**Background**

A science museum's education team gives talks on Venus. It wants an unpowered display model of the Pioneer Venus Orbiter, at 1:36, to hand round and to lend to schools. Speakers use it to show how the drum spins while the dish stays turned to Earth.

The craft is a drum 2.5 m across and 1.2 m high, with twelve solar panels round it and a thermal blanket's edge at the front. It has a motor nozzle and an antenna aft, a dish 1.09 m across on a forward mast, and a magnetometer boom that reaches 4.7 m from the drum. Two field probes, two sun sensors, a radar antenna and deck instruments complete it.

**Goals**

- Keep these sizes within 5 % of scale.
- The dish turns all round by hand and stays where it is left, with the model held at any angle.
- Mast and boom come off for packing or repair with one small hand tool.
- Panels and seams come out evenly spaced without being lined up one by one.

**Constraints**

- 24 models a year, at a workshop cost of about 250 euros each.
- The maker is a two-person scale-model workshop. Tooling that serves only this model may cost 600 euros in all.
- At most 240 mm across and 160 mm along the spin axis; at most 40 g.
- It must survive a 50 N grip on the drum, a 10 N sideways knock on the nozzle's end, and a 5 N fingertip on the rim of the main or radar dish. A sleeve may catch the end of the mast, boom or aft antenna with 2 N. Either probe must bear the model's weight, taken as 0.33 N.
- Indoor use at room temperature. No stand is wanted.

## Design

**A drum that can be squeezed**

At 1:36 the drum should be 69 mm across and 33 mm high, the dish 30 mm, and the boom 131 mm. I take a drum of 70 mm, about 34 mm high to the top of the blanket's edge, and a dish of 30 mm. One of 27.5 mm would load the mast a little less, but would be 9 % small. The boom ends 161.5 mm from the spin axis, which is 126.5 mm from the drum's wall.

The grip comes first. An open ABS tube with a 1 mm wall, 30.5 mm long, would see a bending moment of 0.318 x 50 x 34.5 = 549 N mm on a section modulus of 5.1 mm³. That is 108 MPa, and ABS yields near 40. Rather than thicken the wall I close both ends: a conical floor is glued against a ledge inside, and a deck lies on the forward rim. An aluminium tube would do without that help, but it weighs about 18 g against 7 g, and the extra 11 g is over a quarter of the allowance. A moulded drum needs a mould that costs thousands, against 600 euros for all tooling. So the drum is turned from ABS tube in one chucking, then milled and drilled.

Twelve separate panels would mean twelve alignments. Instead all twelve are one laser-cut sheet of 0.25 mm photo card, rolled round the drum against a 0.4 mm lip. A pin in a 0.8 mm hole starts it. The white seams and the hem are one comb of 0.1 mm PET film laid over the card. Card, film and adhesive together stand 0.39 mm high, so the lip just covers their edge.

At the aft end the nozzle takes 10 N at 11.5 mm from the dome. Glued flat on the dome, it would load the bond in peel. I give it a 3.8 mm spigot that runs through the dome and 6 mm into a post on the floor: 115 N mm / 5.4 mm³ = 21 MPa in ABS. Dome and nozzle are turned. The floor is printed, because its cone, collar, post and antenna foot come out in one piece.

**A dish that turns but doesn't wander**

The mast turns on the drum's axis. A tight plain bush could hold the dish, but a few hundredths of a millimetre would change it from loose to stuck. I let a 3 mm brass journal run freely in a 3.05 mm reamed bore, and take the friction from a 2.8 x 1 mm O-ring in a gland beside it. The rubber is squeezed into a 0.75 mm gap, and I expect about 5 N mm. The dish, about 1.1 g with its centre some 6 mm off the axis, pulls with only 0.06 N mm when the mast lies level. At the rim, 5 / 15 = 0.3 N turns it. With no drive there are no motors, cables or slip rings, and the rotation has no stop.

The spindle's flange sits under a cap with 0.3 mm of end play. Two M1.6 screws hold the cap, and with them out the mast lifts away.

The mast is a 2 mm brass tube with a 0.2 mm wall. A fingertip on the dish's upper rim acts 35.3 mm above the spindle's neck and gives 177 N mm. The empty tube would see 177 / 0.464 = 381 MPa, over the 360 MPa of half-hard brass. A 1.5 mm music wire glued through it halves that to about 190 MPa, and also forms the mast's thinner upper end. A 2 N snag at the tip gives 132 N mm, which is less.

The dish is printed, 1.5 mm thick at the hub. A 5 N push at its rim is 63 N mm at the hub's edge; a strip only as wide as the 5 mm hub would see 33 MPa, against about 45 for the resin. Its saddle straddles the mast, and a 0.8 mm pin through feed and dish enters the tube's wall, so height and aim are set without a jig.

**A long boom on a plastic deck**

The worst lever is the boom: 2 N x 128 mm = 256 N mm at the mouth of its socket. A plain 1.5 mm music wire would survive but bend 28 mm. A solid 2.4 mm brass rod would be strong enough, but weighs about 5 g. I nest a 2.4 mm tube, a 2 mm tube and a 1.5 mm wire, all three standing on the socket's floor, with steps every 43 mm or so. That weighs about 3 g and bends some 11 mm. The brass sees about 190 MPa both at the socket and at the first step, and the wire 284 MPa at the second. Left empty, the 2 mm tube would reach 388 MPa at the first step and yield, so the wire has to run right through it, and epoxy fills the 0.1 mm of play.

The boom has to come off, so its socket is screwed down. At 0.08 N m an M1.6 screw pulls 80 / (0.2 x 1.6) = 250 N. Under its 3.2 mm head, resin would carry 51 MPa all the time and crush. So each screw clamps a flanged aluminium sleeve straight on to an aluminium nut, which is keyed into the ring below and rises through the deck as a dowel. The metal seat carries 64 MPa. The socket stands 0.4 mm clear of the deck, so uneven prints can't enter the grip. The screws lie 17 mm apart along the boom; a snag pulls 2 x 151.5 / 17 = 18 N on the outer one, far below its 250 N.

The ring under the deck also carries the sun sensor hoods and the probes' sockets, and the hoods, in their notches, clock the deck in the drum. It is narrowed where it carries nothing, to save mass.

**Small rods and small shapes**

The aft antenna is 0.9 mm music wire in a 1.5 mm brass sleeve. Snagged at its tip it sees 44 / 0.072 = 615 MPa where it leaves the sleeve, and springs back, since music wire yields only above about 1500 MPa. A cone behind the floor spreads its bending into the resin. The probes are 0.7 mm wire: 0.33 N x 18.8 mm gives 184 MPa.

Wrinkled blanket edges, socket, ring and most instruments are printed in resin, since none of them pays for a mould at 24 a year. The antennas' pointed tips, the boom's head and the spectrometers are turned from ABS. Tubes and wires are cut to a stop. Screws, O-ring and the probes' balls are bought.

**Closing it up**

Card and film go on the bare drum. The aft end is built aside and glued in; then the deck, with ring, nuts, bearing and core tube, closes the front as the core tube slides over the floor's post. Window, blanket edges and instruments follow, then the boom and the mast as finished units. Probes and aft antenna go in last, where they can't be caught during the work.

**Against the brief**

- Scale within 5 %: met. The boom is 3 % short and the dish 1 % small.
- Size: met, about 210 mm across and 142 mm along the axis.
- Mass: met by estimate, 29 to 33 g; to be weighed.
- Dish: turning all round is met, with 19 mm between dish and boom. Staying put is to be tested, since the O-ring's friction is an estimate.
- Mast and boom off with one tool: met, two M1.6 screws each. The cap's two need a slim driver, because the mast stands close beside them.
- Even panels and seams: met. The film's first tooth is still laid over the card's joint by eye.
- Grip of 50 N: not shown, since the 108 MPa is for an open tube. The stress in the wall between floor and deck has to be worked out before release, and a closed drum tested.
- Knock on the nozzle: met in its spigot, 21 MPa; the resin post and floor that hold it are to be tested.
- Fingertip: met by calculation in the mast and in both dishes, 33 MPa in the main dish and about 21 in the radar dish; the glue in the saddle and under the mast's bearing is to be tested.
- Snags: met in the metal of mast, boom and aft antenna. The resin at the boom's socket and the antenna's foot is to be tested.
- Weight on a probe: met in the wire; its resin socket is to be tested.
- Cost and tooling: not costed. Before release, one model's hours and materials have to be priced against 250 euros, and the tooling against 600. Turned tube, one sheet for twelve panels, and prints without moulds serve it.

One more weakness stays open. Without a stand, the model when put down lies on the drum's lip, the boom's head and the radar dish, which carries most of the weight and will scuff first. Either its rim gets a harder-wearing edge, or the museum has to agree to the scuffing.

design.py (build123d, millimetres) builds the pieces and their assembly, and ends with product, the parts list, where each made piece names the folder of its shop programs. Its other words: bodies: what moves as one, the first standing still; joins: how the copies of a body hold; joints: a tree, each at 0 in the pose drawn; holds_by: the pair that keeps a setting, or hand, or load; order: each copy with the way it comes from, and how far; show: about six seconds of the product at work; stands: false if it is held, hung or bolted down; yearly: how many are made in a year; spec: the ratings, loads, sizes and flows of such a product; drives: what moves each axis. Part 1 of 2:

FILE: design.py
"""Unpowered display model of the Pioneer Venus Orbiter, 1:36: a drum with dummy solar panels, boom and instruments, and a mast that turns by hand."""
import math

from build123d import *


# Stations (_Z) run along the spin axis from the aft rim toward the mast; angles (_A) run round it from the middle of the first solar panel.
GLUE = 0.1  # play on the diameter of a machined seat that is glued
CUT_PLAY = 0.4  # usual play where a laser-cut or printed face is one side of the fit
KEY_PLAY = 0.2  # play of a printed tenon, peg or dowel that aims its piece
WIRE_PLAY = 0.05  # play of a wire or tube in its drilled hole
LEAD_IN = 0.3
DRILL_CONE = 0.6  # height of a drill's point over its radius

# Drum
DRUM_D, DRUM_L = 70, 30.5
DRUM_BORE = 68
LIP_D, LIP_L = 70.8, 0.4  # the solar wrap is laid against the lip, which guards its edge
LEDGE_Z, LEDGE_BORE, LEDGE_L = 10, 65, 1  # the aft floor seats here
KEY_A, KEY_R, KEYWAY_D = 165, 31.8, 4  # a notch in the ledge clocks the aft floor
NOTCH_A, NOTCH_W, NOTCH_Z = (37.5, 52.5), 4.2, 24.5
NOTCH_R = 30.5  # how far in the notches reach
SLIT_A, SLIT_DEPTH = (-85, -43), 1.3
WINDOW_A, WINDOW_W, WINDOW_H = -38.5, 6, 2.5
WINDOW_T, WINDOW_R = 2, 34

# Solar array: one glossy sheet; each step of a panel's forward edge is (half angle, station)
PANELS, BAND_Z = 12, 18.8
PANEL_STEPS = ((5, 20.4), (1.5, 22.1))
SEAM_A, HEM_Z = 2, 1.4  # the strip that lies over the seams and along the aft edge
NICK_W, NICK_H = 0.5, 0.3  # the break in the hem at each seam, cut as a nick so that the strip stays whole
CARD, FILM, PASTE = 0.25, 0.1, 0.02
WRAP_JOINT_A, WRAP_GAP_A = 195, 1.3
INDEX_D, INDEX_Z = 0.8, 15  # the wrap is started against a pin held in this hole
WRAP_R = DRUM_D / 2 + PASTE
SEAM_R = WRAP_R + CARD + PASTE

# Aft floor, motor collar, dome and nozzle
SHELL = 0.8
FLOOR_D, FLOOR_EDGE_Z = DRUM_BORE - CUT_PLAY, 8
POST_Z = 9.5  # the post that carries the nozzle and centres the core tube
COLLAR_D, COLLAR_T, COLLAR_ROUND, FUNNEL_D = 27.5, 0.8, 0.7, 24
DOME_D, DOME_Z, DOME_LAND = 15.6, 3.2, 0.3
NOZZLE_Z, NOZZLE_L = 0.3, 12
THROAT_D, WAIST_D, WAIST_L, BELL_D, BELL_BULGE = 4, 6.6, 6, 7.5, 0.1
BAND_D, BAND_L, EXIT_D = 7.8, 1, 6.6
NOZZLE_HOLE_D, NOZZLE_CONE_L, NOZZLE_HOLE_L = 3, 7, 8
SPIGOT_D, SPIGOT_L = 3.8, 9  # runs through the dome into the floor's post
FLOOR_SLOPE = (FLOOR_EDGE_Z - COLLAR_T) / ((FLOOR_D - COLLAR_D) / 2)

# Aft antenna
AFT_A, AFT_R = -42, 24.5
AFT_Z = COLLAR_T + (AFT_R - COLLAR_D / 2) * FLOOR_SLOPE
SLEEVE_D, SLEEVE_OUT = 1.5, 7
SLEEVE_WALL, FOOT_DEPTH = 0.25, 5  # sleeve and rod both stand on the floor of the foot's hole
SLEEVE_L = SLEEVE_OUT + FOOT_DEPTH
AFT_ROD_D, AFT_ROD_L = 0.9, 30.5
AFT_TIP_D, AFT_TIP_L, AFT_TIP_HEEL = 2.8, 6.4, 0.4
FOOT_TOP_D, FOOT_PROUD, BLEND_D = 2.8, 0.6, 5.4  # the foot blends into the floor round the sleeve
FOOT_D, GUSSET_D, GUSSET_H = 3.4, 10, 3.5  # behind the floor a cone spreads the antenna's bending
BRACE_A, BRACE, STUD_R, STUD_D = -36.5, 0.6, 22.3, 1.8  # the brace runs over the floor from the collar to a domed stud
FAR_STUD_A, FAR_STUD_H = 153, 2.2  # a taller stud stands beyond the collar
TIP_WAIST = 0.72  # share of its diameter that a tip has at half its length
TIP_LAND = 0.4  # the points are blunted so that they don't prick
TIP_HOLE_L = 2.5
ROD_LEAD, TUBE_LEAD = 0.2, 0.1  # chamfers on what slides into a tube

# Forward deck and blanket bead
DECK_D, DECK_T = 69, 1
DECK_Z = DRUM_L + DECK_T
RING_D, RING_BORE, RING_T = DRUM_BORE - CUT_PLAY, 57.4, 1
RING_Z = DRUM_L - RING_T
RELIEF_R, RELIEFS = 31.5, ((60, 80), (98, 188), (202, 236), (258, 272), (322, 353))  # the ring is narrow where it carries nothing
TONGUE_R, TONGUE_PLAY_A = 34.8, 0.5
RING_PEG_A, RING_PEG_R, PEG_HOLE_D, PEG_SLOT_L = (0, 195), 31, 2, 2.8  # the first peg stands in a hole, the second in a slot
PEG_D = PEG_HOLE_D - CUT_PLAY
TENON_L, TENON_W = 6, 2  # under each instrument that must point one way
PAD_R, PAD_L, PAD_W = 30.8, 8, 4  # the foot of the radar and of the analyser
BEAD_R, BEAD_Z = 35, 31.9
BEAD_INNER_R = 33
CREASE = (1.6, 1.2)  # half width and half height of the bead in a crease; its finest wrinkles are smoothed
# A bead is a row of folds. Each begins at a crease: (angle, slant of the crease, half width, half height); the last row ends it.
FRONT_BEAD = ((-31.5, 0, 2.2, 1.9), (-24, -20, 2, 1.7), (-19, 25, 2.1, 1.7), (-13, -15, 1.8, 1.4), (-8, 30, 2, 1.4), (-3, -10, 1.8, 1.3),
              (4, 20, 1.7, 1.3), (14, -30, 1.9, 1.5), (24, 10, 2.1, 2), (34, 0))
SHORT_BEAD = ((41, 0, 2, 1.7), (49, 0))
FAR_SWELL = ((2.2, 1.6), (1.9, 1.4), (2.1, 1.7))
FAR_FOLDS = tuple((angle, 25 if k % 2 else -20, *FAR_SWELL[k % 3]) for k, angle in enumerate(range(120, 246, 18)))
BACK_BEAD = ((56, 0, 1.9, 1.6), (62, -20, 2.5, 1.5), *FAR_FOLDS, (246, -10, 2.1, 1.5), (283, 15, 2, 1.5), (294, -25, 1.9, 1.5),
             (301, 20, 1.9, 1.4), (307, -30, 2, 1.7), (328.3, 0))
TUCK_R, TUCK_W, TUCK_H = 30.5, 2, 1.3  # beside a notch the blanket's edge turns in over the deck
FOLD_FULLNESS = (0, 0.8, 1, 1, 1, 0.8, 0)  # how a fold swells from crease to crease

# Sun sensor hoods in the notches
HOOD_R, HOOD_WALL = 34.8, 0.7
HOOD_PLAY, HOOD_LEAD = 0.6, 0.5

# Despin bearing, all of it
PEDESTAL_D, PEDESTAL_H = 14, 8
PILOT_L, PLUG_L = 2, 3  # in the deck, and in the core tube
CORE_D, CORE_BORE, CORE_L = 8, 6, 24.5
JOURNAL_D, JOURNAL_L, NOSE_L, NOSE_A = 3, 10, 2, 15  # the nose leads the spindle through the O-ring
HOLLOW_D, HOLLOW_L = 1.5, 10  # the journal is drilled from its nose, to lighten it
BEARING_D = JOURNAL_D + WIRE_PLAY
ORING_BORE, ORING_CORD = 2.8, 1  # metric O-ring, NBR 70
GLAND_D, GLAND_L = 4.5, 1.4  # squeezes the O-ring, stretched on the journal, by 22 %, for about 5 N mm of friction
FLANGE_D, FLANGE_L, RECESS_D, END_PLAY = 5.8, 1, 6, 0.3
RECESS_H = PEDESTAL_H - FLANGE_L - END_PLAY
NECK_D, NECK_L, NECK_DEPTH = 3.4, 13, 8
CAP_T, CAP_BORE, CAP_HOLE_D = 1, 4.2, 2
CAP_Z = DECK_Z + PEDESTAL_H
SCREW_R, SCREW_A = 4.8, (90, 270)  # the cap only keeps the mast in: its screws take 0.02 N m, 13 MPa under the head
SCREW_D, SCREW_PITCH, SCREW_L, SCREW_HEAD_D, SCREW_HEAD_H = 1.6, 0.35, 6, 3.2, 1.3  # ISO 7045
THREAD_L, TAP_DRILL, TAP_DRILL_L = 5.8, 1.25, 6.5

# Mast: its rod runs down through its tube, and both stand on the floor of the spindle's neck
MAST_D, MAST_STEP_Z = 2, 93.5
MAST_WALL = 0.2
MAST_ROD_D, MAST_END_Z = 1.5, 114
MAST_TIP_D, MAST_TIP_L = 3.4, 6.5
MAST_Z = CAP_Z - END_PLAY + NECK_L - NECK_DEPTH
MAST_L, MAST_ROD_L = MAST_STEP_Z - MAST_Z, MAST_END_Z - MAST_Z

# Dish; its heights run from the back of its centre
DISH_Z, DISH_D = 72.5, 30
DISH_DEPTH, DISH_T, DISH_EDGE, DISH_LAND = 4.8, 1.5, 0.4, 0.8  # thickest at the hub, where a finger on the rim bends it most
HUB_D, HUB_OFFSET, HUB_WRAP = 5, 2.2, 0.6  # from the mast's axis to the dish, and on to the tips of the saddle's cheeks
PIN_D, PIN_L = 0.8, 15
STRUTS, STRUT_D = 3, 1
STRUT_FOOT, STRUT_HEAD = (11, 3), (1.6, 12.2)  # radius and height
FEED_D, FEED_T, FEED_H, HORN_D, HORN_L = 5, 1.5, 11.5, 2.6, 1.5

# Magnetometer boom: each section runs down through the one before, and all three stand on the floor of the socket
BOOM_A, BOOM_Z = 30, 37.5
SOCKET_R, SOCKET_MOUTH_D, SOCKET_BACK_D = 33.5, 4, 5
SOCKET_L, SOCKET_DEPTH = 12, 10
WEB_W, WEB_TOE_R, RIB_W = 3.6, 32.5, 3
BOOM_D, MID_D, BOOM_L = 2.4, 2, 48
BOOM_WALL, MID_WALL, OUTER_D, BOOM_STEP = 0.15, 0.2, 1.5, 43
MID_L, OUTER_L = BOOM_L + BOOM_STEP, BOOM_L + 2 * BOOM_STEP
HEAD_D, HEAD_L, HEAD_NOSE_D, HEAD_NOSE_L, HEAD_HOLE_L = 4, 8, 2.6, 2, 4

# Boom mount: each screw clamps a sleeve of the socket on to a nut of the locating ring, so that no plastic bears its 250 N at 0.08 N m
HEEL_R, TOE_R, LUG_SIDE = 10, 27, -5.2  # the two screws lie on a line along the boom, so that a snag doesn't roll the socket on them
LUGS = ((HEEL_R, LUG_SIDE), (TOE_R, LUG_SIDE))
LUG_D, LUG_H = 6.8, 3.4
SOCKET_LIFT = 0.4  # the socket stands on the nuts alone, this far clear of the deck
DOWEL_D, DOWEL_H, DOWEL_GAP = 3.6, 1, 0.3  # each nut's barrel rises through the deck into its lug, as a dowel
NUT_AF, NUT_H = 5, 1  # the nut's collar, keyed and glued in its trap
BRIM_D, BRIM_T = 5, 0.6  # the sleeve's flange, which lies on the lug
SPOKE_W, SPOKE_H, SPOKE_R, BOSS_D, SHOE_A = 3, 3, 5, 7.6, (10, 35)  # the spoke ends in a shoe that is glued to the drum's wall and joins the first hood
TRAP_Z = DRUM_L - SPOKE_H + NUT_H
NUT_L = DECK_Z + SOCKET_LIFT + DOWEL_H - TRAP_Z
LUG_Z = DECK_Z + SOCKET_LIFT + LUG_H

# Electric field probes: two straight stems that radiate from one point behind the wall
PROBE_A, PROBE_SPLAY, PROBE_RAKE = -113, 23.5, 7
PROBE_D, PROBE_REACH, BALL_D = 0.7, 25, 3.5
PROBE_R, PROBE_Z = 27.5, 24.3  # that point
PROBE_ROOT, PROBE_MOUTH, PROBE_SOCKET_D = 2.4, 6.2, 2.2  # from there to the floor and the mouth of a stem's socket
PROBE_PORT_A, PROBE_PORT_Z, PROBE_PORT_D = 5.1, 25.3, 2.4  # the wall's holes leave room for the glue needle
HANGER_R, HANGER_T, HANGER_W = 31, 2, 4
PROBE_L = PROBE_REACH - PROBE_ROOT

# Radar antenna and plasma analyser
RADAR_D, RADAR_TILT, RADAR_SWING = 11.6, 35, -13
RADAR_A, STALK_D, STALK_LEG, STALK_ARM, STALK_BEND_R, RADAR_PAD_H = -66, 3, 3.6, 4.6, 2, 1.2
RADAR_RIM, RADAR_DEPTH, RADAR_FEED_D, RADAR_FEED_L = 0.7, 1.3, 1.4, 1.8
ANALYSER_A, ANALYSER_R, ANALYSER_Z, ANALYSER_D, ANALYSER_LAND = 89, 34.5, 34, 10, 0.6
ANALYSER_H = 4.5

# Instruments on the deck, all of them
TELESCOPE_A, TELESCOPE_R, TELESCOPE_BODY = (135, 255), 23, (7, 6, 5.5)
BARREL_D, BARREL_L, BARREL_BORE, BARREL_DEPTH = 4.2, 5, 2.8, 10
CANISTER_A, CANISTER_R, CANISTER_D, CANISTER_H = (175, 215), 23.5, 6, 5
INLET_D, INLET_H, INLET_BORE = 3.6, 2, 1.6
BOX_A, BOX_R, BOX_BODY, BOX_RIBS, BOX_RIB, BOX_RIB_PITCH = (-25, 75), 18, (6, 8, 3), 4, 0.8, 1.8

UP = (Align.CENTER, Align.CENTER, Align.MIN)
DOWN = (Align.CENTER, Align.CENTER, Align.MAX)
OUTWARD = (Align.MIN, Align.CENTER, Align.MIN)


def polar(radius, angle):
    return radius * math.cos(math.radians(angle)), radius * math.sin(math.radians(angle))


def meridian(angle):
    """The half plane through the axis at that angle: x is the radius, y the station."""
    return Plane.XZ.rotated((0, 0, angle))


def radial(angle, radius, z):
    """A plane that faces outward there; its y lies along the axis."""
    return Plane((*polar(radius, angle), z), x_dir=(*polar(1, angle + 90), 0), z_dir=(*polar(1, angle), 0))


def half_section(*corners, plane=Plane.XZ):
    """A sketch through corners (radius, height), to be revolved."""
    with BuildSketch(plane) as section:
        Polygon(*corners, align=None)
    return section.sketch


def strip_section(angle, r0, r1, z0, z1):
    return half_section((r0, z0), (r1, z0), (r1, z1), (r0, z1), plane=meridian(angle))


def make_bore(d, depth):
    """The room of a bore that rises from z = 0, with the lead-in at its mouth."""
    with BuildPart() as bore:
        revolve(half_section((0, 0), (d / 2 + LEAD_IN, 0), (d / 2, LEAD_IN), (d / 2, depth), (0, depth)), Axis.Z)
    return bore.part


def make_tube(d, wall, length, lead=0):
    with BuildPart() as tube:
        add(make_rod(d, length, lead))
        Cylinder(d / 2 - wall, length, align=UP, mode=Mode.SUBTRACT)
    return tube.part


def make_rod(d, length, lead=0):
    with BuildPart() as rod:
        Cylinder(d / 2, length, align=UP)
        if lead:
            chamfer(rod.edges().filter_by(GeomType.CIRCLE), lead)
    return rod.part


def make_tenon(depth):
    """Stands under an instrument, along y, with a lead-in."""
    with BuildPart() as tenon:
        Box(TENON_W, TENON_L, depth, align=DOWN)
        chamfer(tenon.edges().group_by(Axis.Z)[0], LEAD_IN)
    return tenon.part


def wall_holes():
    """(angle, station, diameter) of the probes' two ports and the wrap's index hole."""
    return [*[(PROBE_A + side * PROBE_PORT_A, PROBE_PORT_Z, PROBE_PORT_D) for side in (1, -1)], (WRAP_JOINT_A, INDEX_Z, INDEX_D)]


def make_drum():
    bore_r, ledge_r = DRUM_BORE / 2, LEDGE_BORE / 2
    with BuildPart() as drum:
        revolve(half_section((bore_r, 0), (LIP_D / 2, 0), (LIP_D / 2, LIP_L), (DRUM_D / 2, LIP_L), (DRUM_D / 2, DRUM_L), (bore_r, DRUM_L),
                             (bore_r, LEDGE_Z + LEDGE_L), (ledge_r, LEDGE_Z + LEDGE_L), (ledge_r, LEDGE_Z), (bore_r, LEDGE_Z)), Axis.Z)
        # Keyway in the ledge
        with Locations((*polar(KEY_R, KEY_A), LEDGE_Z)):
            Cylinder(KEYWAY_D / 2, LEDGE_L, align=UP, mode=Mode.SUBTRACT)
        # Sun sensor notches
        with Locations(*[Rot(0, 0, angle) * Pos(NOTCH_R, 0, NOTCH_Z) for angle in NOTCH_A]):
            Box(DRUM_D / 2, NOTCH_W, DRUM_L, align=OUTWARD, mode=Mode.SUBTRACT)
        # Slit for the locating ring's tongue
        revolve(strip_section(SLIT_A[0], NOTCH_R, DRUM_D, DRUM_L - SLIT_DEPTH, DECK_Z), Axis.Z, SLIT_A[1] - SLIT_A[0], mode=Mode.SUBTRACT)
        # Seat of the sensor window
        with BuildSketch(radial(WINDOW_A, NOTCH_R, DRUM_L)):
            SlotOverall(WINDOW_W + CUT_PLAY, WINDOW_H)
        extrude(amount=DRUM_D / 2, mode=Mode.SUBTRACT)
        for angle, z, d in wall_holes():
            with Locations(radial(angle, NOTCH_R, z)):
                Cylinder(d / 2, DRUM_D / 2, align=UP, mode=Mode.SUBTRACT)
    return drum.part


def make_band(radius, thickness, joint_a, top_z, gaps):
    """An open ring that lies against the drum's lip; from each (station, first angle, last angle) of gaps forward it is cut away, panel by panel."""
    with BuildPart() as band:
        with BuildSketch(Plane.XY.offset(LIP_L)):
            Circle(radius + thickness)
            Circle(radius, mode=Mode.SUBTRACT)
            Polygon((0, 0), polar(DRUM_D, joint_a - WRAP_GAP_A / 2), polar(DRUM_D, joint_a + WRAP_GAP_A / 2), align=None, mode=Mode.SUBTRACT)
        extrude(amount=top_z - LIP_L)
        for z, first, last in gaps:
            with BuildSketch(Plane.XY.offset(z)):
                with PolarLocations(0, PANELS):
                    Polygon(polar(NOTCH_R, first), polar(DRUM_D, first), polar(DRUM_D, last), polar(NOTCH_R, last), align=None)
            extrude(amount=DRUM_L, mode=Mode.SUBTRACT)
    return band.part


def make_solar_wrap():
    """All twelve panels on one sheet of photo card, with a stepped forward edge."""
    treads = [BAND_Z, *[z for _, z in PANEL_STEPS]]
    return make_band(WRAP_R, CARD, WRAP_JOINT_A, treads[-1], [(z, half, 360 / PANELS - half) for z, (half, _) in zip(treads, PANEL_STEPS)])


def seam_joint():
    """The seam strip begins with the tooth that covers the wrap's joint."""
    return WRAP_JOINT_A - (SEAM_A + WRAP_GAP_A) / 2


def make_seam_strip():
    """A comb of self-adhesive film that stands on the wrap: the hem along its aft edge and the twelve raised seams."""
    half = (360 / PANELS - SEAM_A) / 2
    with BuildPart() as strip:
        add(make_band(SEAM_R, FILM, seam_joint(), BAND_Z, [(HEM_Z, -half, half)]))
        with BuildSketch(*[radial(WRAP_JOINT_A + k * 360 / PANELS, WRAP_R, LIP_L) for k in range(PANELS)]):
            Polygon((-NICK_W, -NICK_H), (NICK_W, -NICK_H), (0, NICK_H), align=None)
        extrude(amount=2 * CARD, mode=Mode.SUBTRACT)
    return strip.part


def floor_z(radius):
    """The station of the floor's aft face."""
    return COLLAR_T + (radius - COLLAR_D / 2) * FLOOR_SLOPE


def make_far_stud():
    """A peg with a domed end; z = 0 is the floor's aft face."""
    with BuildPart() as stud:
        with Locations((0, 0, SHELL / 2)):
            Cylinder(STUD_D / 2, SHELL / 2 + FAR_STUD_H, align=DOWN)
        fillet(stud.edges().sort_by(Axis.Z)[0], STUD_D / 2 - TIP_LAND / 2)
    return stud.part


def make_foot():
    """The aft antenna's boss, with its blend outside and its gusset inside; x points outward, z = 0 is the floor's aft face."""
    in_floor = Plane((0, 0, SHELL / 2), x_dir=(1, 0, FLOOR_SLOPE), z_dir=(-FLOOR_SLOPE, 0, 1))
    with BuildPart() as foot:
        for root_d, end_d, end_z in ((BLEND_D, FOOT_TOP_D, -FOOT_PROUD), (GUSSET_D, FOOT_D, GUSSET_H)):
            with BuildSketch(in_floor):
                Circle(root_d / 2)
            with BuildSketch(Plane.XY.offset(end_z)):
                Circle(end_d / 2)
            loft()
        with Locations((0, 0, GUSSET_H)):
            Cylinder(FOOT_D / 2, FOOT_DEPTH + 2 * SHELL - GUSSET_H, align=UP)
    return foot.part


def make_aft_floor():
    """The cone with its motor collar, centre post, antenna foot, brace and studs; a key on its rim clocks it in the drum."""
    rim_r, seat_r, post_r, back_z = FLOOR_D / 2 - SHELL, (DOME_D + CUT_PLAY) / 2, (CORE_BORE - CUT_PLAY) / 2, DOME_Z + SHELL
    key_r, key_z = (KEYWAY_D - CUT_PLAY) / 2, floor_z(KEY_R + KEYWAY_D / 2)
    with BuildPart() as floor:
        with BuildSketch(Plane.XZ) as section:
            Polygon((0, DOME_Z), (seat_r, DOME_Z), (FUNNEL_D / 2, 0), (COLLAR_D / 2, 0), (COLLAR_D / 2, COLLAR_T), (FLOOR_D / 2, FLOOR_EDGE_Z),
                    (FLOOR_D / 2, LEDGE_Z - LEAD_IN), (FLOOR_D / 2 - LEAD_IN, LEDGE_Z), (rim_r, LEDGE_Z), (rim_r, floor_z(rim_r) + SHELL),
                    (COLLAR_D / 2, COLLAR_T + SHELL), (FUNNEL_D / 2 - SHELL, COLLAR_T + SHELL), (seat_r + LEAD_IN, back_z), (post_r, back_z),
                    (post_r, POST_Z - LEAD_IN), (post_r - LEAD_IN, POST_Z), (0, POST_Z), align=None)
            fillet(section.vertices().group_by(Axis.Y)[0], COLLAR_ROUND)
        revolve(axis=Axis.Z)
        # Key
        with Locations((*polar(KEY_R, KEY_A), key_z)):
            add(make_rod(2 * key_r, LEDGE_Z + 2 * LEDGE_L - key_z, LEAD_IN))
        # Brace and its stud
        with BuildSketch(meridian(BRACE_A)):
            Polygon(*[(r, floor_z(r) + side * BRACE / 2) for r, side in ((COLLAR_D / 2 - LEAD_IN, -1), (STUD_R, -1), (STUD_R, 1), (COLLAR_D / 2 - LEAD_IN, 1))], align=None)
        extrude(amount=BRACE / 2, both=True)
        with Locations((*polar(STUD_R, BRACE_A), floor_z(STUD_R))):
            Sphere(STUD_D / 2)
        # Far stud
        with Locations((*polar(STUD_R, FAR_STUD_A), floor_z(STUD_R))):
            add(make_far_stud())
        # Antenna foot
        with Locations(Rot(0, 0, AFT_A) * Pos(AFT_R, 0, AFT_Z)):
            add(make_foot())
        with Locations((*polar(AFT_R, AFT_A), AFT_Z - FOOT_PROUD)):
            add(make_bore(SLEEVE_D + GLUE, FOOT_PROUD + FOOT_DEPTH), mode=Mode.SUBTRACT)
        # Seat of the nozzle's spigot
        with Locations((0, 0, DOME_Z)):
            add(make_bore(SPIGOT_D + GLUE, POST_Z), mode=Mode.SUBTRACT)
    return floor.part


def sag_point(a, b, centre_z):
    """The middle of the arc from a to b about a centre on the axis."""
    x, z = (a[0] + b[0]) / 2, (a[1] + b[1]) / 2 - centre_z
    grow = math.hypot(a[0], a[1] - centre_z) / math.hypot(x, z)
    return x * grow, centre_z + z * grow


def sphere_centre(a, b):
    """The height of the centre of the sphere through two points (radius, height)."""
    return (b[0] ** 2 + b[1] ** 2 - a[0] ** 2 - a[1] ** 2) / (2 * (b[1] - a[1]))


def dome_arc():
    top, edge = (THROAT_D / 2, NOZZLE_Z), (DOME_D / 2, DOME_Z - DOME_LAND)
    return top, sag_point(top, edge, sphere_centre(top, edge)), edge


def make_motor_dome():
    top, middle, edge = dome_arc()
    with BuildPart() as dome:
        with BuildSketch(Plane.XZ):
            with BuildLine():
                ThreePointArc(top, middle, edge)
                Polyline(edge, (DOME_D / 2, DOME_Z), (0, DOME_Z), (0, NOZZLE_Z), top)
            make_face()
        revolve(axis=Axis.Z)
        Cylinder((SPIGOT_D + GLUE) / 2, DOME_Z, align=UP, mode=Mode.SUBTRACT)
    return dome.part


def bell_arc():
    waist, bell = (WAIST_D / 2, WAIST_L), (BELL_D / 2, NOZZLE_L - BAND_L)
    return waist, ((waist[0] + bell[0]) / 2 + BELL_BULGE, (waist[1] + bell[1]) / 2), bell


def make_nozzle():
    waist, middle, bell = bell_arc()
    with BuildPart() as nozzle:
        with BuildSketch(Plane.XZ):
            with BuildLine():
                ThreePointArc(waist, middle, bell)
                Polyline(bell, (BAND_D / 2, NOZZLE_L - BAND_L + LEAD_IN), (BAND_D / 2, NOZZLE_L), (EXIT_D / 2, NOZZLE_L),
                         (NOZZLE_HOLE_D / 2, NOZZLE_L - NOZZLE_CONE_L), (NOZZLE_HOLE_D / 2, NOZZLE_L - NOZZLE_HOLE_L), (0, NOZZLE_L - NOZZLE_HOLE_L),
                         (0, -SPIGOT_L), (SPIGOT_D / 2 - LEAD_IN, -SPIGOT_L), (SPIGOT_D / 2, LEAD_IN - SPIGOT_L), (SPIGOT_D / 2, 0), (THROAT_D / 2, 0), waist)
            make_face()
        revolve(axis=Axis.Z)
    return nozzle.part


def make_aft_sleeve():
    return make_tube(SLEEVE_D, SLEEVE_WALL, SLEEVE_L)


def make_aft_rod():
    """Music wire, which springs back from a snag."""
    return make_rod(AFT_ROD_D, AFT_ROD_L, ROD_LEAD)


def tip_arc(d, length, heel=0):
    return (d / 2, heel), (TIP_WAIST * d / 2, (length + heel) / 2), (TIP_LAND / 2, length)


def make_tip(d, length, rod_d, heel=0):
    """An omnidirectional antenna: an ogive on the end of a rod; heel is the blend behind its base."""
    base, middle, point = tip_arc(d, length, heel)
    with BuildPart() as tip:
        with BuildSketch(Plane.XZ):
            with BuildLine():
                ThreePointArc(base, middle, point)
                Polyline(point, (0, length), (0, 0), *[(d / 2 - heel, 0)] * (heel > 0), base)
            make_face()
        revolve(axis=Axis.Z)
        add(make_bore(rod_d + WIRE_PLAY, TIP_HOLE_L + heel), mode=Mode.SUBTRACT)
    return tip.part


def make_aft_tip():
    return make_tip(AFT_TIP_D, AFT_TIP_L, AFT_ROD_D, AFT_TIP_HEEL)


def make_mast_tip():
    return make_tip(MAST_TIP_D, MAST_TIP_L, MAST_ROD_D)


def rim_tenons():
    """Where the tenons of radar and analyser pass through deck and locating ring."""
    return [Rot(0, 0, angle) * Pos(PAD_R, 0) for angle in (RADAR_A, ANALYSER_A)]


def deck_slots():
    return [*rim_tenons(), *[Rot(0, 0, angle) * Pos(TELESCOPE_R, 0) * Rot(0, 0, 90) for angle in TELESCOPE_A], *[Rot(0, 0, angle) * Pos(BOX_R, 0) for angle in BOX_A]]


def peg_slot():
    """The slot for the ring's second peg; its y lies along the line to the first."""
    return Rot(0, 0, RING_PEG_A[1]) * Pos(RING_PEG_R, 0) * Rot(0, 0, (RING_PEG_A[0] - RING_PEG_A[1]) / 2)


def dowel_places():
    return [tuple((Rot(0, 0, BOOM_A) * Pos(*lug)).position)[:2] for lug in LUGS]


def deck_holes():
    """(x, y, diameter) for the pedestal, the boom's dowels, the ring's first peg and the spectrometers."""
    pegs = [polar(RING_PEG_R, RING_PEG_A[0]), *[polar(CANISTER_R, angle) for angle in CANISTER_A]]
    return [(0, 0, CORE_D + CUT_PLAY), *[(*dowel, DOWEL_D + 2 * CUT_PLAY) for dowel in dowel_places()], *[(*peg, PEG_HOLE_D) for peg in pegs]]


def make_deck():
    with BuildPart() as deck:
        with BuildSketch():
            Circle(DECK_D / 2)
            for x, y, d in deck_holes():
                with Locations((x, y)):
                    Circle(d / 2, mode=Mode.SUBTRACT)
            with Locations(*deck_slots()):
                Rectangle(TENON_W + KEY_PLAY, TENON_L + KEY_PLAY, mode=Mode.SUBTRACT)
            with Locations(peg_slot()):
                Rectangle(PEG_HOLE_D, PEG_SLOT_L, mode=Mode.SUBTRACT)
            for angle, radius, width in (*[(a, NOTCH_R, NOTCH_W) for a in NOTCH_A], (WINDOW_A, WINDOW_R - CUT_PLAY, WINDOW_W + 2 * CUT_PLAY)):
                with PolarLocations(radius, 1, angle):
                    Rectangle(DECK_D / 2, width, align=(Align.MIN, Align.CENTER), mode=Mode.SUBTRACT)
        extrude(amount=DECK_T)
    return deck.part


def probe_axes():
    """z runs out along each stem from the point that both radiate from."""
    return [Rot(0, 0, PROBE_A) * Pos(PROBE_R, 0, PROBE_Z) * Rot(0, 0, side * PROBE_SPLAY) * Rot(0, 90 - PROBE_RAKE, 0) for side in (1, -1)]


def probe_mouths():
    """z runs into each stem's socket."""
    return [axis * Pos(0, 0, PROBE_MOUTH) * Rot(180, 0, 0) for axis in probe_axes()]


def make_hood():
    """A sun sensor's hood, with lead-ins to its notch; x is the distance from the spin axis."""
    back_r, sill_z = NOTCH_R - HOOD_WALL, NOTCH_Z + CUT_PLAY
    with BuildPart() as hood:
        with Locations((back_r, 0, sill_z)):
            Box(HOOD_R - back_r, NOTCH_W - HOOD_PLAY, RING_Z - sill_z, align=OUTWARD)
        chamfer(hood.edges().filter_by(Axis.X).group_by(Axis.Z)[0], HOOD_LEAD)
    return hood.part


def make_locating_ring():
    """Centres and clocks the deck in the drum, and carries the sun sensor hoods, the probes' sockets and the boom's nuts.
    Its tongue shows as the dark slit under the bead."""
    ring_r, start, end = RING_D / 2, SLIT_A[0] + TONGUE_PLAY_A, SLIT_A[1] - 2 * TONGUE_PLAY_A
    spoke_z = DRUM_L - SPOKE_H
    with BuildPart() as ring:
        revolve(half_section((RING_BORE / 2, RING_Z), (ring_r - LEAD_IN, RING_Z), (ring_r, RING_Z + LEAD_IN), (ring_r, DRUM_L), (RING_BORE / 2, DRUM_L)), Axis.Z)
        for first, last in RELIEFS:
            revolve(strip_section(first, SPOKE_R, RELIEF_R, RING_Z, DRUM_L), Axis.Z, last - first, mode=Mode.SUBTRACT)
        revolve(strip_section(start, PAD_R, TONGUE_R, RING_Z, DRUM_L), Axis.Z, end - start)
        # Pegs for the deck, and room for the tenons that pass it
        with Locations(*[(*polar(RING_PEG_R, angle), DRUM_L - LEAD_IN) for angle in RING_PEG_A]):
            add(make_rod(PEG_HOLE_D - KEY_PLAY, DECK_T + LEAD_IN, LEAD_IN))
        with Locations(*rim_tenons()):
            Box(TENON_W + 2 * LEAD_IN, TENON_L + 2 * LEAD_IN, DRUM_L, align=UP, mode=Mode.SUBTRACT)
        # Spoke under the boom, with its shoe and the seats of the two nuts
        revolve(half_section((RING_BORE / 2, spoke_z), (ring_r - LEAD_IN, spoke_z), (ring_r, spoke_z + LEAD_IN), (ring_r, DRUM_L), (RING_BORE / 2, DRUM_L),
                             plane=meridian(SHOE_A[0])), Axis.Z, SHOE_A[1] - SHOE_A[0])
        with BuildSketch(Plane.XY.offset(spoke_z).rotated((0, 0, BOOM_A))):
            with BuildLine():
                Polyline(Vector(LUGS[0]).normalized() * SPOKE_R, *LUGS)
            trace(line_width=SPOKE_W)
            with Locations(*LUGS):
                Circle(BOSS_D / 2)
        extrude(amount=SPOKE_H)
        with Locations(*[(x, y, spoke_z) for x, y in dowel_places()]):
            Cylinder((DOWEL_D + KEY_PLAY) / 2, SPOKE_H, align=UP, mode=Mode.SUBTRACT)
        with BuildSketch(Plane.XY.offset(spoke_z).rotated((0, 0, BOOM_A))):
            with Locations(*LUGS):
                RegularPolygon((NUT_AF + KEY_PLAY) / 2, 6, major_radius=False)
        extrude(amount=NUT_H, mode=Mode.SUBTRACT)
        # Sun sensor hoods
        with PolarLocations(0, len(NOTCH_A), NOTCH_A[0], len(NOTCH_A) * (NOTCH_A[1] - NOTCH_A[0])):
            add(make_hood())
            with Locations((NOTCH_R, 0, NOTCH_Z + CUT_PLAY + HOOD_WALL)):
                Box(DRUM_D / 2, NOTCH_W - HOOD_PLAY - 2 * HOOD_WALL, DRUM_L, align=OUTWARD, mode=Mode.SUBTRACT)
        # Blind sockets of the probe stems, on a hanger
        with Locations(Rot(0, 0, PROBE_A) * Pos(HANGER_R, 0, PROBE_Z)):
            Box(HANGER_T, HANGER_W, RING_Z - PROBE_Z, align=UP)
        with Locations(*probe_mouths()):
            Cylinder(PROBE_SOCKET_D / 2, PROBE_MOUTH - PROBE_ROOT + SHELL, align=UP)
            add(make_bore(PROBE_D + GLUE, PROBE_MOUTH - PROBE_ROOT), mode=Mode.SUBTRACT)
    return ring.part


def make_sensor_window():
    with BuildPart() as window:
        with BuildSketch():
            SlotOverall(WINDOW_W, WINDOW_H)
        extrude(amount=WINDOW_T)
    return window.part


def bead_section(angle, slant, half_width, half_height):
    """A round roll, rebated to sit on the drum's rim and the deck's edge."""
    lift, rebate_r, stretch = BEAD_Z - DRUM_L, (DECK_D + CUT_PLAY) / 2, 1 / math.cos(math.radians(slant))
    roll = [(BEAD_R + half_width / 2, 0), (BEAD_R + half_width, lift), (BEAD_R, lift + half_height), (BEAD_INNER_R, DECK_T)]
    seat = [roll[-1], (rebate_r, DECK_T), (rebate_r, 0), roll[0]]
    with BuildSketch(Plane(Rot(0, 0, angle) * Rot(90 + slant, 0, 0))) as section:
        with BuildLine():
            Spline(*[(r, z * stretch) for r, z in roll])
            Polyline(*[(r, z * stretch) for r, z in seat])
        make_face()
    return section.sketch


def make_bead(folds):
    """A length of the wrinkled edge of the thermal blanket; z = 0 is the drum's rim."""
    with BuildPart() as bead:
        for (start, slant, *swell), (end, end_slant, *_) in zip(folds, folds[1:]):
            sections = []
            for k, full in enumerate(FOLD_FULLNESS):
                share = k / (len(FOLD_FULLNESS) - 1)
                sizes = [thin + (thick - thin) * full for thin, thick in zip(CREASE, swell)]
                sections.append(bead_section(start + (end - start) * share, slant + (end_slant - slant) * share, *sizes))
            loft(sections)
    return bead.part


def make_front_bead():
    return make_bead(FRONT_BEAD)


def make_tuck(notch_a):
    """The roll that runs inward from the bead along the upper edge of a notch."""
    with BuildPart() as tuck:
        with BuildSketch(radial(notch_a, TUCK_R, DECK_T)):
            with Locations(((NOTCH_W + TUCK_W) / 2 + GLUE, 0)):
                Ellipse(TUCK_W / 2, TUCK_H)
            split(bisect_by=Plane.ZX)
        extrude(amount=BEAD_R - TUCK_R)
    return tuck.part


def make_short_bead():
    with BuildPart() as bead:
        add(make_bead(SHORT_BEAD))
        add(make_tuck(NOTCH_A[0]))
    return bead.part


def make_back_bead():
    with BuildPart() as bead:
        add(make_bead(BACK_BEAD))
        add(make_tuck(NOTCH_A[1]))
        # Opening for the sensor window
        with BuildSketch(radial(WINDOW_A, WINDOW_R - CUT_PLAY / 2, 0)):
            SlotOverall(WINDOW_W + CUT_PLAY, WINDOW_H + CUT_PLAY)
        extrude(amount=DRUM_D / 2, mode=Mode.SUBTRACT)
    return bead.part


def screw_places():
    return [polar(SCREW_R, angle) for angle in SCREW_A]


def pedestal_recess():
    """From the top down: the flange's recess, and the O-ring's gland with its lead-in."""
    return [(RECESS_D / 2, PEDESTAL_H), (RECESS_D / 2, RECESS_H), (GLAND_D / 2 + LEAD_IN, RECESS_H), (GLAND_D / 2, RECESS_H - LEAD_IN),
            (GLAND_D / 2, RECESS_H - GLAND_L)]


def make_pedestal():
    """The despin bearing: one reamed bore under the O-ring's gland; z = 0 is the deck."""
    bore_r, plug_r, floor, end = BEARING_D / 2, (CORE_BORE - GLUE) / 2, RECESS_H - GLAND_L, -PILOT_L - PLUG_L
    with BuildPart() as pedestal:
        revolve(half_section(*pedestal_recess(), (bore_r + LEAD_IN, floor), (bore_r, floor - DRILL_CONE * LEAD_IN), (bore_r, end), (plug_r - LEAD_IN, end),
                             (plug_r, end + LEAD_IN), (plug_r, -PILOT_L), (CORE_D / 2, -PILOT_L), (CORE_D / 2, 0), (PEDESTAL_D / 2, 0),
                             (PEDESTAL_D / 2, PEDESTAL_H)), Axis.Z)
        with Locations(*[(x, y, PEDESTAL_H) for x, y in screw_places()]):
            Cylinder(SCREW_D / 2, THREAD_L, align=DOWN, mode=Mode.SUBTRACT)
            Cylinder(TAP_DRILL / 2, TAP_DRILL_L, align=DOWN, mode=Mode.SUBTRACT)
    return pedestal.part


def cap_holes():
    return [(0, 0, CAP_BORE), *[(x, y, CAP_HOLE_D) for x, y in screw_places()]]


def make_bearing_cap():
    """With its two screws out, the mast lifts out for packing."""
    with BuildPart() as cap:
        with BuildSketch():
            Circle(PEDESTAL_D / 2)
            for x, y, d in cap_holes():
                with Locations((x, y)):
                    Circle(d / 2, mode=Mode.SUBTRACT)
        extrude(amount=CAP_T)
    return cap.part


def make_cap_screw():
    with BuildPart() as screw:
        Cylinder(SCREW_HEAD_D / 2, SCREW_HEAD_H, align=UP)
        fillet(screw.edges().sort_by(Axis.Z)[-1], SCREW_HEAD_H / 2)
        Cylinder(SCREW_D / 2, SCREW_L, align=DOWN)
        with BuildSketch(Plane.XY.offset(SCREW_HEAD_H)):
            for angle in (0, 90):
                Rectangle(SCREW_D, SCREW_D / 4, rotation=angle)
        extrude(amount=-SCREW_HEAD_H / 2, mode=Mode.SUBTRACT)
    return screw.part


def make_boom_nut():
    """A shouldered nut, tapped through: its collar bears under the spoke, and a sleeve seats on the end of its barrel. z = 0 is the shoulder."""
    with BuildPart() as nut:
        with BuildSketch():
            RegularPolygon(NUT_AF / 2, 6, major_radius=False)
        extrude(amount=-NUT_H)
        Cylinder(DOWEL_D / 2, NUT_L, align=UP)
        chamfer(nut.edges().sort_by(Axis.Z)[-1], LEAD_IN)
        with Locations((0, 0, NUT_L)):
            CounterSinkHole(SCREW_D / 2, TAP_DRILL / 2 + LEAD_IN, counter_sink_angle=90)
    return nut.part


def boom_sleeve_profile():
    """From the seat up to the flange's rim; z = 0 is the flange's underside."""
    seat_z = DOWEL_H - LUG_H
    return [(DOWEL_D / 2 - LEAD_IN, seat_z), (DOWEL_D / 2, seat_z + LEAD_IN), (DOWEL_D / 2, 0), (BRIM_D / 2, 0), (BRIM_D / 2, BRIM_T)]


def make_boom_sleeve():
    """Glued in a lug, it is the screw's captive washer, and leads the clamping force straight down to the nut."""
    profile = boom_sleeve_profile()
    with BuildPart() as sleeve:
        revolve(half_section((CAP_HOLE_D / 2, profile[0][1]), *profile, (CAP_HOLE_D / 2, BRIM_T)), Axis.Z)
    return sleeve.part


def make_core_tube():
    return make_tube(CORE_D, (CORE_D - CORE_BORE) / 2, CORE_L)


def spindle_profile():
    """From the nose up to the flange's rim; z = 0 is the flange's forward face."""
    journal_r, journal_z = JOURNAL_D / 2, -FLANGE_L - JOURNAL_L
    return [(journal_r - NOSE_L * math.tan(math.radians(NOSE_A)), journal_z - NOSE_L), (journal_r, journal_z), (journal_r, -FLANGE_L), (FLANGE_D / 2, -FLANGE_L)]


def make_mast_spindle():
    """Runs in the pedestal, with its flange under the cap; the mast is soldered into its neck."""
    profile = spindle_profile()
    with BuildPart() as spindle:
        revolve(half_section((0, profile[0][1]), *profile, (FLANGE_D / 2, 0), (NECK_D / 2, 0), (NECK_D / 2, NECK_L), (0, NECK_L)), Axis.Z)
        with Locations(Pos(0, 0, NECK_L) * Rot(180, 0, 0)):
            add(make_bore(MAST_D + WIRE_PLAY, NECK_DEPTH), mode=Mode.SUBTRACT)
        with Locations((0, 0, profile[0][1])):
            Cylinder(HOLLOW_D / 2, HOLLOW_L, align=UP, mode=Mode.SUBTRACT)
    return spindle.part


def make_o_ring():
    with BuildPart() as ring:
        Torus((ORING_BORE + ORING_CORD) / 2, ORING_CORD / 2)
    return ring.part


def make_mast_tube():
    with BuildPart() as mast:
        add(make_tube(MAST_D, MAST_WALL, MAST_L))
        # Hole for the dish's pin
        with BuildSketch(radial(0, 0, DISH_Z - MAST_Z)):
            Circle((PIN_D + WIRE_PLAY) / 2)
        extrude(amount=MAST_D, mode=Mode.SUBTRACT)
    return mast.part


def make_mast_rod():
    """Music wire: the mast's upper section, and the core that keeps its tube from kinking."""
    return make_rod(MAST_ROD_D, MAST_ROD_L, ROD_LEAD)


def bowl_arc(centre, rim):
    return centre, sag_point(centre, rim, sphere_centre(centre, rim)), rim


def make_dish():
    """The reflector with its saddle, which straddles the mast, and its feed on three struts."""
    rim_z, saddle_d = DISH_DEPTH + DISH_EDGE, MAST_D + KEY_PLAY
    back = bowl_arc((HUB_D / 2, 0), (DISH_D / 2, DISH_DEPTH))
    face = bowl_arc((HUB_D / 2, DISH_T), (DISH_D / 2 - DISH_LAND, rim_z))
    foot, head = [Vector(radius, 0, height) for radius, height in (STRUT_FOOT, STRUT_HEAD)]
    with BuildPart() as dish:
        with BuildSketch(Plane.XZ):
            with BuildLine():
                ThreePointArc(*back)
                Polyline(back[2], (DISH_D / 2, rim_z), face[2])
                ThreePointArc(*face)
                Polyline(face[0], (0, DISH_T), (0, -HUB_OFFSET - HUB_WRAP), (HUB_D / 2, -HUB_OFFSET - HUB_WRAP), back[0])
            make_face()
        revolve(axis=Axis.Z)
        # Saddle
        with BuildSketch(Plane.YZ):
            with Locations((0, -HUB_OFFSET + MAST_D / 2 + PASTE - saddle_d)):
                SlotOverall(2 * saddle_d, saddle_d, rotation=90)
        extrude(amount=HUB_D, both=True, mode=Mode.SUBTRACT)
        # Feed and struts
        with Locations((0, 0, FEED_H)):
            Cylinder(FEED_D / 2, FEED_T, align=UP)
            Cylinder(HORN_D / 2, HORN_L, align=DOWN)
        with Locations(*[Rot(0, 0, 360 * k / STRUTS + 90) * Plane(foot, z_dir=head - foot).location for k in range(STRUTS)]):
            Cylinder(STRUT_D / 2, (head - foot).length, align=UP)
        # Hole for the pin
        with Locations((0, 0, -HUB_OFFSET)):
            Cylinder((PIN_D + CUT_PLAY) / 2, PIN_L + HUB_OFFSET, align=UP, mode=Mode.SUBTRACT)
    return dish.part


def make_dish_pin():
    """The waveguide. It is pushed through feed, dish and the mast tube's wall until it meets the mast rod, and so sets the dish's height and keys it."""
    return make_rod(PIN_D, PIN_L)


def make_boom_socket():
    """Two screws hold it on its nuts, so that the boom comes off for packing or repair; x is the distance from the spin axis, z = 0 its underside."""
    height, back, seat_d = BOOM_Z - DECK_Z - SOCKET_LIFT, SOCKET_R - SOCKET_L, DOWEL_D + KEY_PLAY
    heel = Vector(LUGS[0])
    rib = Vector(SOCKET_R - SOCKET_DEPTH, 0) - heel
    with BuildPart() as socket:
        with Locations(radial(0, SOCKET_R, height)):
            Cone(SOCKET_BACK_D / 2, SOCKET_MOUTH_D / 2, SOCKET_L, align=DOWN)
        # Web under the cone, and the rib to the heel
        with Locations((back, 0, 0)):
            Box(WEB_TOE_R - back, WEB_W, height, align=OUTWARD)
        with BuildSketch(Plane(heel, x_dir=rib, z_dir=rib.cross(Vector(0, 0, 1)))):
            Polygon((0, 0), (rib.length, 0), (rib.length, height + BOOM_D / 2), (LUG_D / 2, LUG_H), (0, LUG_H), align=None)
        extrude(amount=RIB_W / 2, both=True)
        # Lugs
        with BuildSketch():
            with Locations(*LUGS):
                Circle(LUG_D / 2)
            Polygon((TOE_R - LUG_D / 2, LUG_SIDE), (TOE_R + LUG_D / 2, LUG_SIDE), (WEB_TOE_R, -WEB_W / 2), (back, -WEB_W / 2), align=None)
        extrude(amount=LUG_H)
        with Locations(radial(0, SOCKET_R, height).location * Rot(180, 0, 0)):
            add(make_bore(BOOM_D + GLUE, SOCKET_DEPTH), mode=Mode.SUBTRACT)
        # Seats of the sleeves; below the heel's, a slot that points at the toe's takes its dowel
        with Locations(*LUGS):
            Cylinder(seat_d / 2, LUG_H, align=UP, mode=Mode.SUBTRACT)
        with BuildSketch():
            with Locations(heel):
                SlotOverall(seat_d + CUT_PLAY, seat_d)
        extrude(amount=DOWEL_H + DOWEL_GAP, mode=Mode.SUBTRACT)
    return socket.part


def make_boom_root():
    return make_tube(BOOM_D, BOOM_WALL, BOOM_L)


def make_boom_middle():
    return make_tube(MID_D, MID_WALL, MID_L, TUBE_LEAD)


def make_boom_outer():
    """Music wire: the boom's last section, and the core that keeps its two tubes from kinking."""
    return make_rod(OUTER_D, OUTER_L, ROD_LEAD)


def make_magnetometer():
    with BuildPart() as head:
        revolve(half_section((0, 0), (HEAD_D / 2, 0), (HEAD_D / 2, HEAD_L - HEAD_NOSE_L), (HEAD_NOSE_D / 2, HEAD_L), (0, HEAD_L)), Axis.Z)
        add(make_bore(OUTER_D + WIRE_PLAY, HEAD_HOLE_L), mode=Mode.SUBTRACT)
    return head.part


def make_probe_stem():
    return make_rod(PROBE_D, PROBE_L)


def make_probe_ball():
    with BuildPart() as ball:
        Sphere(BALL_D / 2)
        Cylinder((PROBE_D + WIRE_PLAY) / 2, BALL_D, align=DOWN, mode=Mode.SUBTRACT)
    return ball.part


def radar_place():
    """The back of the radar's dish, seen from its foot."""
    return Rot(0, 0, RADAR_SWING) * Pos(0, 0, STALK_LEG) * Rot(0, RADAR_TILT, 0) * Pos(0, 0, STALK_ARM)


def make_radar_dish():
    """A shallow cone with its feed, on a bent stalk; a foot and a tenon set its height and aim. z = 0 is the deck."""
    top, feed_z = RADAR_DEPTH + RADAR_RIM, RADAR_DEPTH + RADAR_FEED_L
    with BuildPart() as cone:
        revolve(half_section((0, 0), (STALK_D / 2, 0), (RADAR_D / 2, RADAR_DEPTH), (RADAR_D / 2, top), (RADAR_D / 2 - RADAR_RIM, top),
                             (RADAR_FEED_D / 2, RADAR_DEPTH), (RADAR_FEED_D / 2, feed_z), (0, feed_z)), Axis.Z)
    with BuildPart() as radar:
        with BuildLine() as path:
            FilletPolyline((0, 0, 0), (0, 0, STALK_LEG), radar_place().position, radius=STALK_BEND_R)
        with BuildSketch():
            Circle(STALK_D / 2)
        sweep(path=path.wire())
        with Locations(radar_place()):
            add(cone.part)
        with BuildSketch():
            SlotOverall(PAD_L, PAD_W, rotation=90)
        extrude(amount=RADAR_PAD_H)
        add(make_tenon(DECK_T + RING_T))
    return radar.part

def make_plasma_analyser():
    """A dome that looks out over the bead, on a foot; z = 0 is the deck."""
    base, reach = ANALYSER_Z - DECK_Z, ANALYSER_R - PAD_R
    with BuildPart() as analyser:
        with BuildSketch(Plane.XZ.shift_origin((reach, 0, base))):
            with BuildLine():
                edge, top = (ANALYSER_D / 2, ANALYSER_LAND), (0, ANALYSER_H)
                ThreePointArc(*bowl_arc(edge, top))
                Polyline(top, (0, 0), (ANALYSER_D / 2, 0), edge)
            make_face()
        revolve(axis=Axis((reach, 0, 0), (0, 0, 1)))
        with BuildSketch():
            SlotOverall(PAD_L, PAD_W, rotation=90)
        extrude(amount=base)
        add(make_tenon(DECK_T + RING_T))
    return analyser.part


def make_telescope():
    """Dummies of the photopolarimeter and the ultraviolet spectrometer: a body with a barrel that looks outward."""
    length, width, height = TELESCOPE_BODY
    with BuildPart() as telescope:
        Box(length, width, height, align=UP)
        fillet(telescope.edges().filter_by(Axis.X).group_by(Axis.Z)[-1], width / 4)
        with Locations(radial(0, length / 2, height / 2)):
            Cylinder(BARREL_D / 2, BARREL_L, align=UP)
        with Locations(radial(0, length / 2 + BARREL_L, height / 2)):
            Cylinder(BARREL_BORE / 2, BARREL_DEPTH, align=DOWN, mode=Mode.SUBTRACT)
        add(make_tenon(DECK_T + LEAD_IN), rotation=(0, 0, 90))
    return telescope.part


def make_spectrometer():
    """Dummies of the ion and neutral mass spectrometers: a canister with an inlet that looks forward."""
    top = CANISTER_H + INLET_H
    with BuildPart() as canister:
        revolve(half_section((0, -DECK_T), (PEG_D / 2, -DECK_T), (PEG_D / 2, 0), (CANISTER_D / 2, 0), (CANISTER_D / 2, CANISTER_H - 2 * LEAD_IN),
                             (CANISTER_D / 2 - 2 * LEAD_IN, CANISTER_H), (INLET_D / 2, CANISTER_H), (INLET_D / 2, top), (0, top)), Axis.Z)
        with Locations((0, 0, top)):
            Cylinder(INLET_BORE / 2, INLET_H, align=DOWN, mode=Mode.SUBTRACT)
    return canister.part


def make_equipment_box():
    length, width, height = BOX_BODY
    with BuildPart() as box:
        Box(length, width, height, align=UP)
        fillet(box.edges().filter_by(Axis.Z), BOX_RIB)
        with Locations((0, 0, height)):
            with GridLocations(0, BOX_RIB_PITCH, 1, BOX_RIBS):
                Box(length - 2 * BOX_RIB, BOX_RIB, BOX_RIB, align=UP)
        add(make_tenon(DECK_T + LEAD_IN))
    return box.part


# Places. The spin axis lies level, the nozzle toward +x; the lower probe ball is the lowest point.
FLIP, LAY = Rot(180, 0, 0), Rot(0, 90, 0)
AXIS_HEIGHT = BALL_D / 2 - (probe_axes()[0] * Pos(0, 0, PROBE_REACH)).position.Y
CRAFT = Location(Plane((0, 0, AXIS_HEIGHT), x_dir=(0, -1, 0), z_dir=(-1, 0, 0)))


def at(z=0, angle=0, radius=0):
    return CRAFT * Rot(0, 0, angle) * Pos(radius, 0, z)


def way(place, local=(0, 0, 1)):
    """A direction of that place, in the product's frame."""
    return [round(v, 5) for v in (place * Pos(*local)).position - place.position]


AFT_PLACE = at(AFT_Z + FOOT_DEPTH, AFT_A, AFT_R) * FLIP
WINDOW_PLACE = CRAFT * radial(WINDOW_A, WINDOW_R, DRUM_L).location
DISH_PLACE = at(DISH_Z, 180, HUB_OFFSET) * LAY
BOOM_PLACE = at(BOOM_Z, BOOM_A, SOCKET_R - SOCKET_DEPTH) * LAY
STEM_PLACES = [CRAFT * axis * Pos(0, 0, PROBE_ROOT) for axis in probe_axes()]
RADAR_FOOT = at(DECK_Z, RADAR_A, PAD_R)

if __name__ == "__main__":
    stem, ball, screw, nut, sleeve = make_probe_stem(), make_probe_ball(), make_cap_screw(), make_boom_nut(), make_boom_sleeve()
    telescope, spectrometer, box = make_telescope(), make_spectrometer(), make_equipment_box()
    assembly = Compound(children=[
        at() * make_drum(),  # Drum-1
        at() * make_solar_wrap(),  # Solar wrap-1
        at() * make_seam_strip(),  # Seam strip-1
        at() * make_aft_floor(),  # Aft floor-1
        at() * make_motor_dome(),  # Motor dome-1
        at(NOZZLE_Z) * FLIP * make_nozzle(),  # Nozzle-1
        AFT_PLACE * make_aft_sleeve(),  # Aft sleeve-1
        AFT_PLACE * make_aft_rod(),  # Aft rod-1
        AFT_PLACE * Pos(0, 0, AFT_ROD_L - TIP_HOLE_L - AFT_TIP_HEEL) * make_aft_tip(),  # Aft tip-1
        at(DRUM_L) * make_deck(),  # Deck-1
        at() * make_locating_ring(),  # Locating ring-1
        WINDOW_PLACE * make_sensor_window(),  # Sensor window-1
        at(DRUM_L) * make_front_bead(),  # Front bead-1
        at(DRUM_L) * make_short_bead(),  # Short bead-1
        at(DRUM_L) * make_back_bead(),  # Back bead-1
        at(DECK_Z) * make_pedestal(),  # Pedestal-1
        at(DECK_Z - PILOT_L - CORE_L) * make_core_tube(),  # Core tube-1
        at(DECK_Z + RECESS_H - GLAND_L + ORING_CORD / 2) * make_o_ring(),  # Friction ring-1
        at(CAP_Z) * make_bearing_cap(),  # Bearing cap-1
        *[at(CAP_Z + CAP_T, angle, SCREW_R) * screw for angle in SCREW_A],  # Cap screw
        at(CAP_Z - END_PLAY) * make_mast_spindle(),  # Mast spindle-1
        at(MAST_Z, 180) * make_mast_tube(),  # Mast tube-1
        at(MAST_Z) * make_mast_rod(),  # Mast rod-1
        at(MAST_END_Z - TIP_HOLE_L) * make_mast_tip(),  # Mast tip-1
        DISH_PLACE * make_dish(),  # Dish-1
        DISH_PLACE * Pos(0, 0, MAST_ROD_D / 2 - HUB_OFFSET) * make_dish_pin(),  # Dish pin-1
        at(DECK_Z + SOCKET_LIFT, BOOM_A) * make_boom_socket(),  # Boom socket-1
        *[at(LUG_Z, BOOM_A) * Pos(*lug) * sleeve for lug in LUGS],  # Boom sleeve
        *[at(LUG_Z + BRIM_T, BOOM_A) * Pos(*lug) * screw for lug in LUGS],  # Cap screw
        *[at(TRAP_Z, BOOM_A) * Pos(*lug) * nut for lug in LUGS],  # Boom nut
        BOOM_PLACE * make_boom_root(),  # Boom root-1
        BOOM_PLACE * make_boom_middle(),  # Boom middle-1
        BOOM_PLACE * make_boom_outer(),  # Boom outer-1
        BOOM_PLACE * Pos(0, 0, OUTER_L - HEAD_HOLE_L) * make_magnetometer(),  # Magnetometer-1
        *[place * stem for place in STEM_PLACES],  # Probe stem
        *[place * Pos(0, 0, PROBE_L) * ball for place in STEM_PLACES],  # Probe ball
        RADAR_FOOT * make_radar_dish(),  # Radar dish-1
        at(DECK_Z, ANALYSER_A, PAD_R) * make_plasma_analyser(),  # Plasma analyser-1
        *[at(DECK_Z, angle, TELESCOPE_R) * telescope for angle in TELESCOPE_A],  # Telescope
        *[at(DECK_Z, angle, CANISTER_R) * spectrometer for angle in CANISTER_A],  # Spectrometer
        *[at(DECK_Z, angle, BOX_R) * box for angle in BOX_A],  # Equipment box
    ])

GOLD, BLACK, WHITE, BLUE = "#c6a04a metallic paint", "#161616 plastic", "#dcdad6 plastic", "#0d3f70 plastic"
BRASS = "brass"
# C260 tube and rod are half hard. With their wire cores the mast takes 5 N at its end before it yields, the boom 3.7 N and the aft antenna 4.3 N.
MADE = {
    "Drum": ("ABS", GOLD),
    "Solar wrap": ("card", BLUE),
    "Seam strip": ("PET", WHITE),
    "Aft floor": ("resin", GOLD),
    "Motor dome": ("ABS", BLACK),
    "Nozzle": ("ABS", BLACK),
    "Aft sleeve": ("brass C260", BRASS),
    "Aft rod": ("spring steel", GOLD),
    "Aft tip": ("ABS", BLACK),
    "Deck": ("ABS", GOLD),
    "Locating ring": ("resin", BLACK),
    "Sensor window": ("acrylic", BLACK),
    "Front bead": ("resin", GOLD),
    "Short bead": ("resin", GOLD),
    "Back bead": ("resin", GOLD),
    "Pedestal": ("ABS", GOLD),
    "Bearing cap": ("ABS", BLACK),
    "Core tube": ("ABS", WHITE),
    "Mast spindle": ("brass C360", BRASS),
    "Mast tube": ("brass C260", BRASS),
    "Mast rod": ("spring steel", GOLD),
    "Mast tip": ("ABS", BLACK),
    "Dish": ("resin", "#c9c3c4 plastic"),  # the resin is milky and lets some light through
    "Dish pin": ("brass C260", BRASS),
    "Boom socket": ("resin", BLACK),
    "Boom sleeve": ("aluminium 6061-T6", "aluminium"),
    "Boom nut": ("aluminium 6061-T6", "aluminium"),
    "Boom root": ("brass C260", BRASS),
    "Boom middle": ("brass C260", BRASS),
    "Boom outer": ("spring steel", GOLD),
    "Magnetometer": ("ABS", BLACK),
    "Probe stem": ("spring steel", "#3a3834 paint"),
    "Radar dish": ("resin", BLACK),
    "Plasma analyser": ("resin", BLACK),
    "Telescope": ("resin", BLACK),
    "Spectrometer": ("ABS", BLACK),
    "Equipment box": ("resin", BLACK),
}


def copies(piece, count):
    return [f"{piece}-{k + 1}" for k in range(count)]


def glued(base, *others):
    return [[other, base, "glue"] for other in others]


def put(names, direction, travel):
    return {"put": [names] if isinstance(names, str) else names, "from": direction, "travel": travel}


FORWARD, AFT = way(CRAFT), way(CRAFT, (0, 0, -1))
BEADS = ["Front bead-1", "Short bead-1", "Back bead-1"]
INSTRUMENTS = ["Radar dish-1", "Plasma analyser-1", *copies("Telescope", 2), *copies("Spectrometer", 2), *copies("Equipment box", 2)]
PROBE_STEMS, SCREWS, NUTS, SLEEVES = copies("Probe stem", 2), copies("Cap screw", 4), copies("Boom nut", 2), copies("Boom sleeve", 2)
ANTENNA = ["Mast spindle-1", "Mast tube-1", "Mast rod-1", "Mast tip-1", "Dish-1", "Dish pin-1"]
# Newtons: a hand round the drum, a knock on the nozzle, a fingertip on a dish, a sleeve that catches mast, boom or aft antenna, and the model lying on a thin rod
GRIP, KNOCK, FINGERTIP, SNAG, WEIGHT = 50, 10, 5, 2, 0.33
SIDEWAYS = way(CRAFT, (1, 0, 0))
ROD_ENDS = [("Mast tip-1", SNAG, SIDEWAYS), ("Magnetometer-1", SNAG, FORWARD), ("Aft tip-1", SNAG, SIDEWAYS),
            *[(ball, WEIGHT, FORWARD) for ball in copies("Probe ball", 2)]]
DISH_RIMS = [("Dish-1", DISH_PLACE * Pos(-DISH_D / 2, 0, DISH_DEPTH)), ("Radar dish-1", RADAR_FOOT * radar_place() * Pos(RADAR_D / 2, 0, RADAR_DEPTH))]

product = {
    "name": "Pioneer Venus Orbiter display model",
    "yearly": 24,
    "pieces": {
        **{name: {"folder": name.lower().replace(" ", "_"), "material": material, "finish": finish} for name, (material, finish) in MADE.items()},
        "Friction ring": {"bought": f"ORING {ORING_BORE}x{ORING_CORD}"},
        "Cap screw": {"bought": f"ISO7045 M{SCREW_D}x{SCREW_L}"},
        "Probe ball": {"bought": "half-drilled bead 3.5 mm", "material": "acrylic", "finish": BLACK, "grams": 0.03},
    },
    "bodies": {"drum": ["Drum-1"], "antenna": ANTENNA},
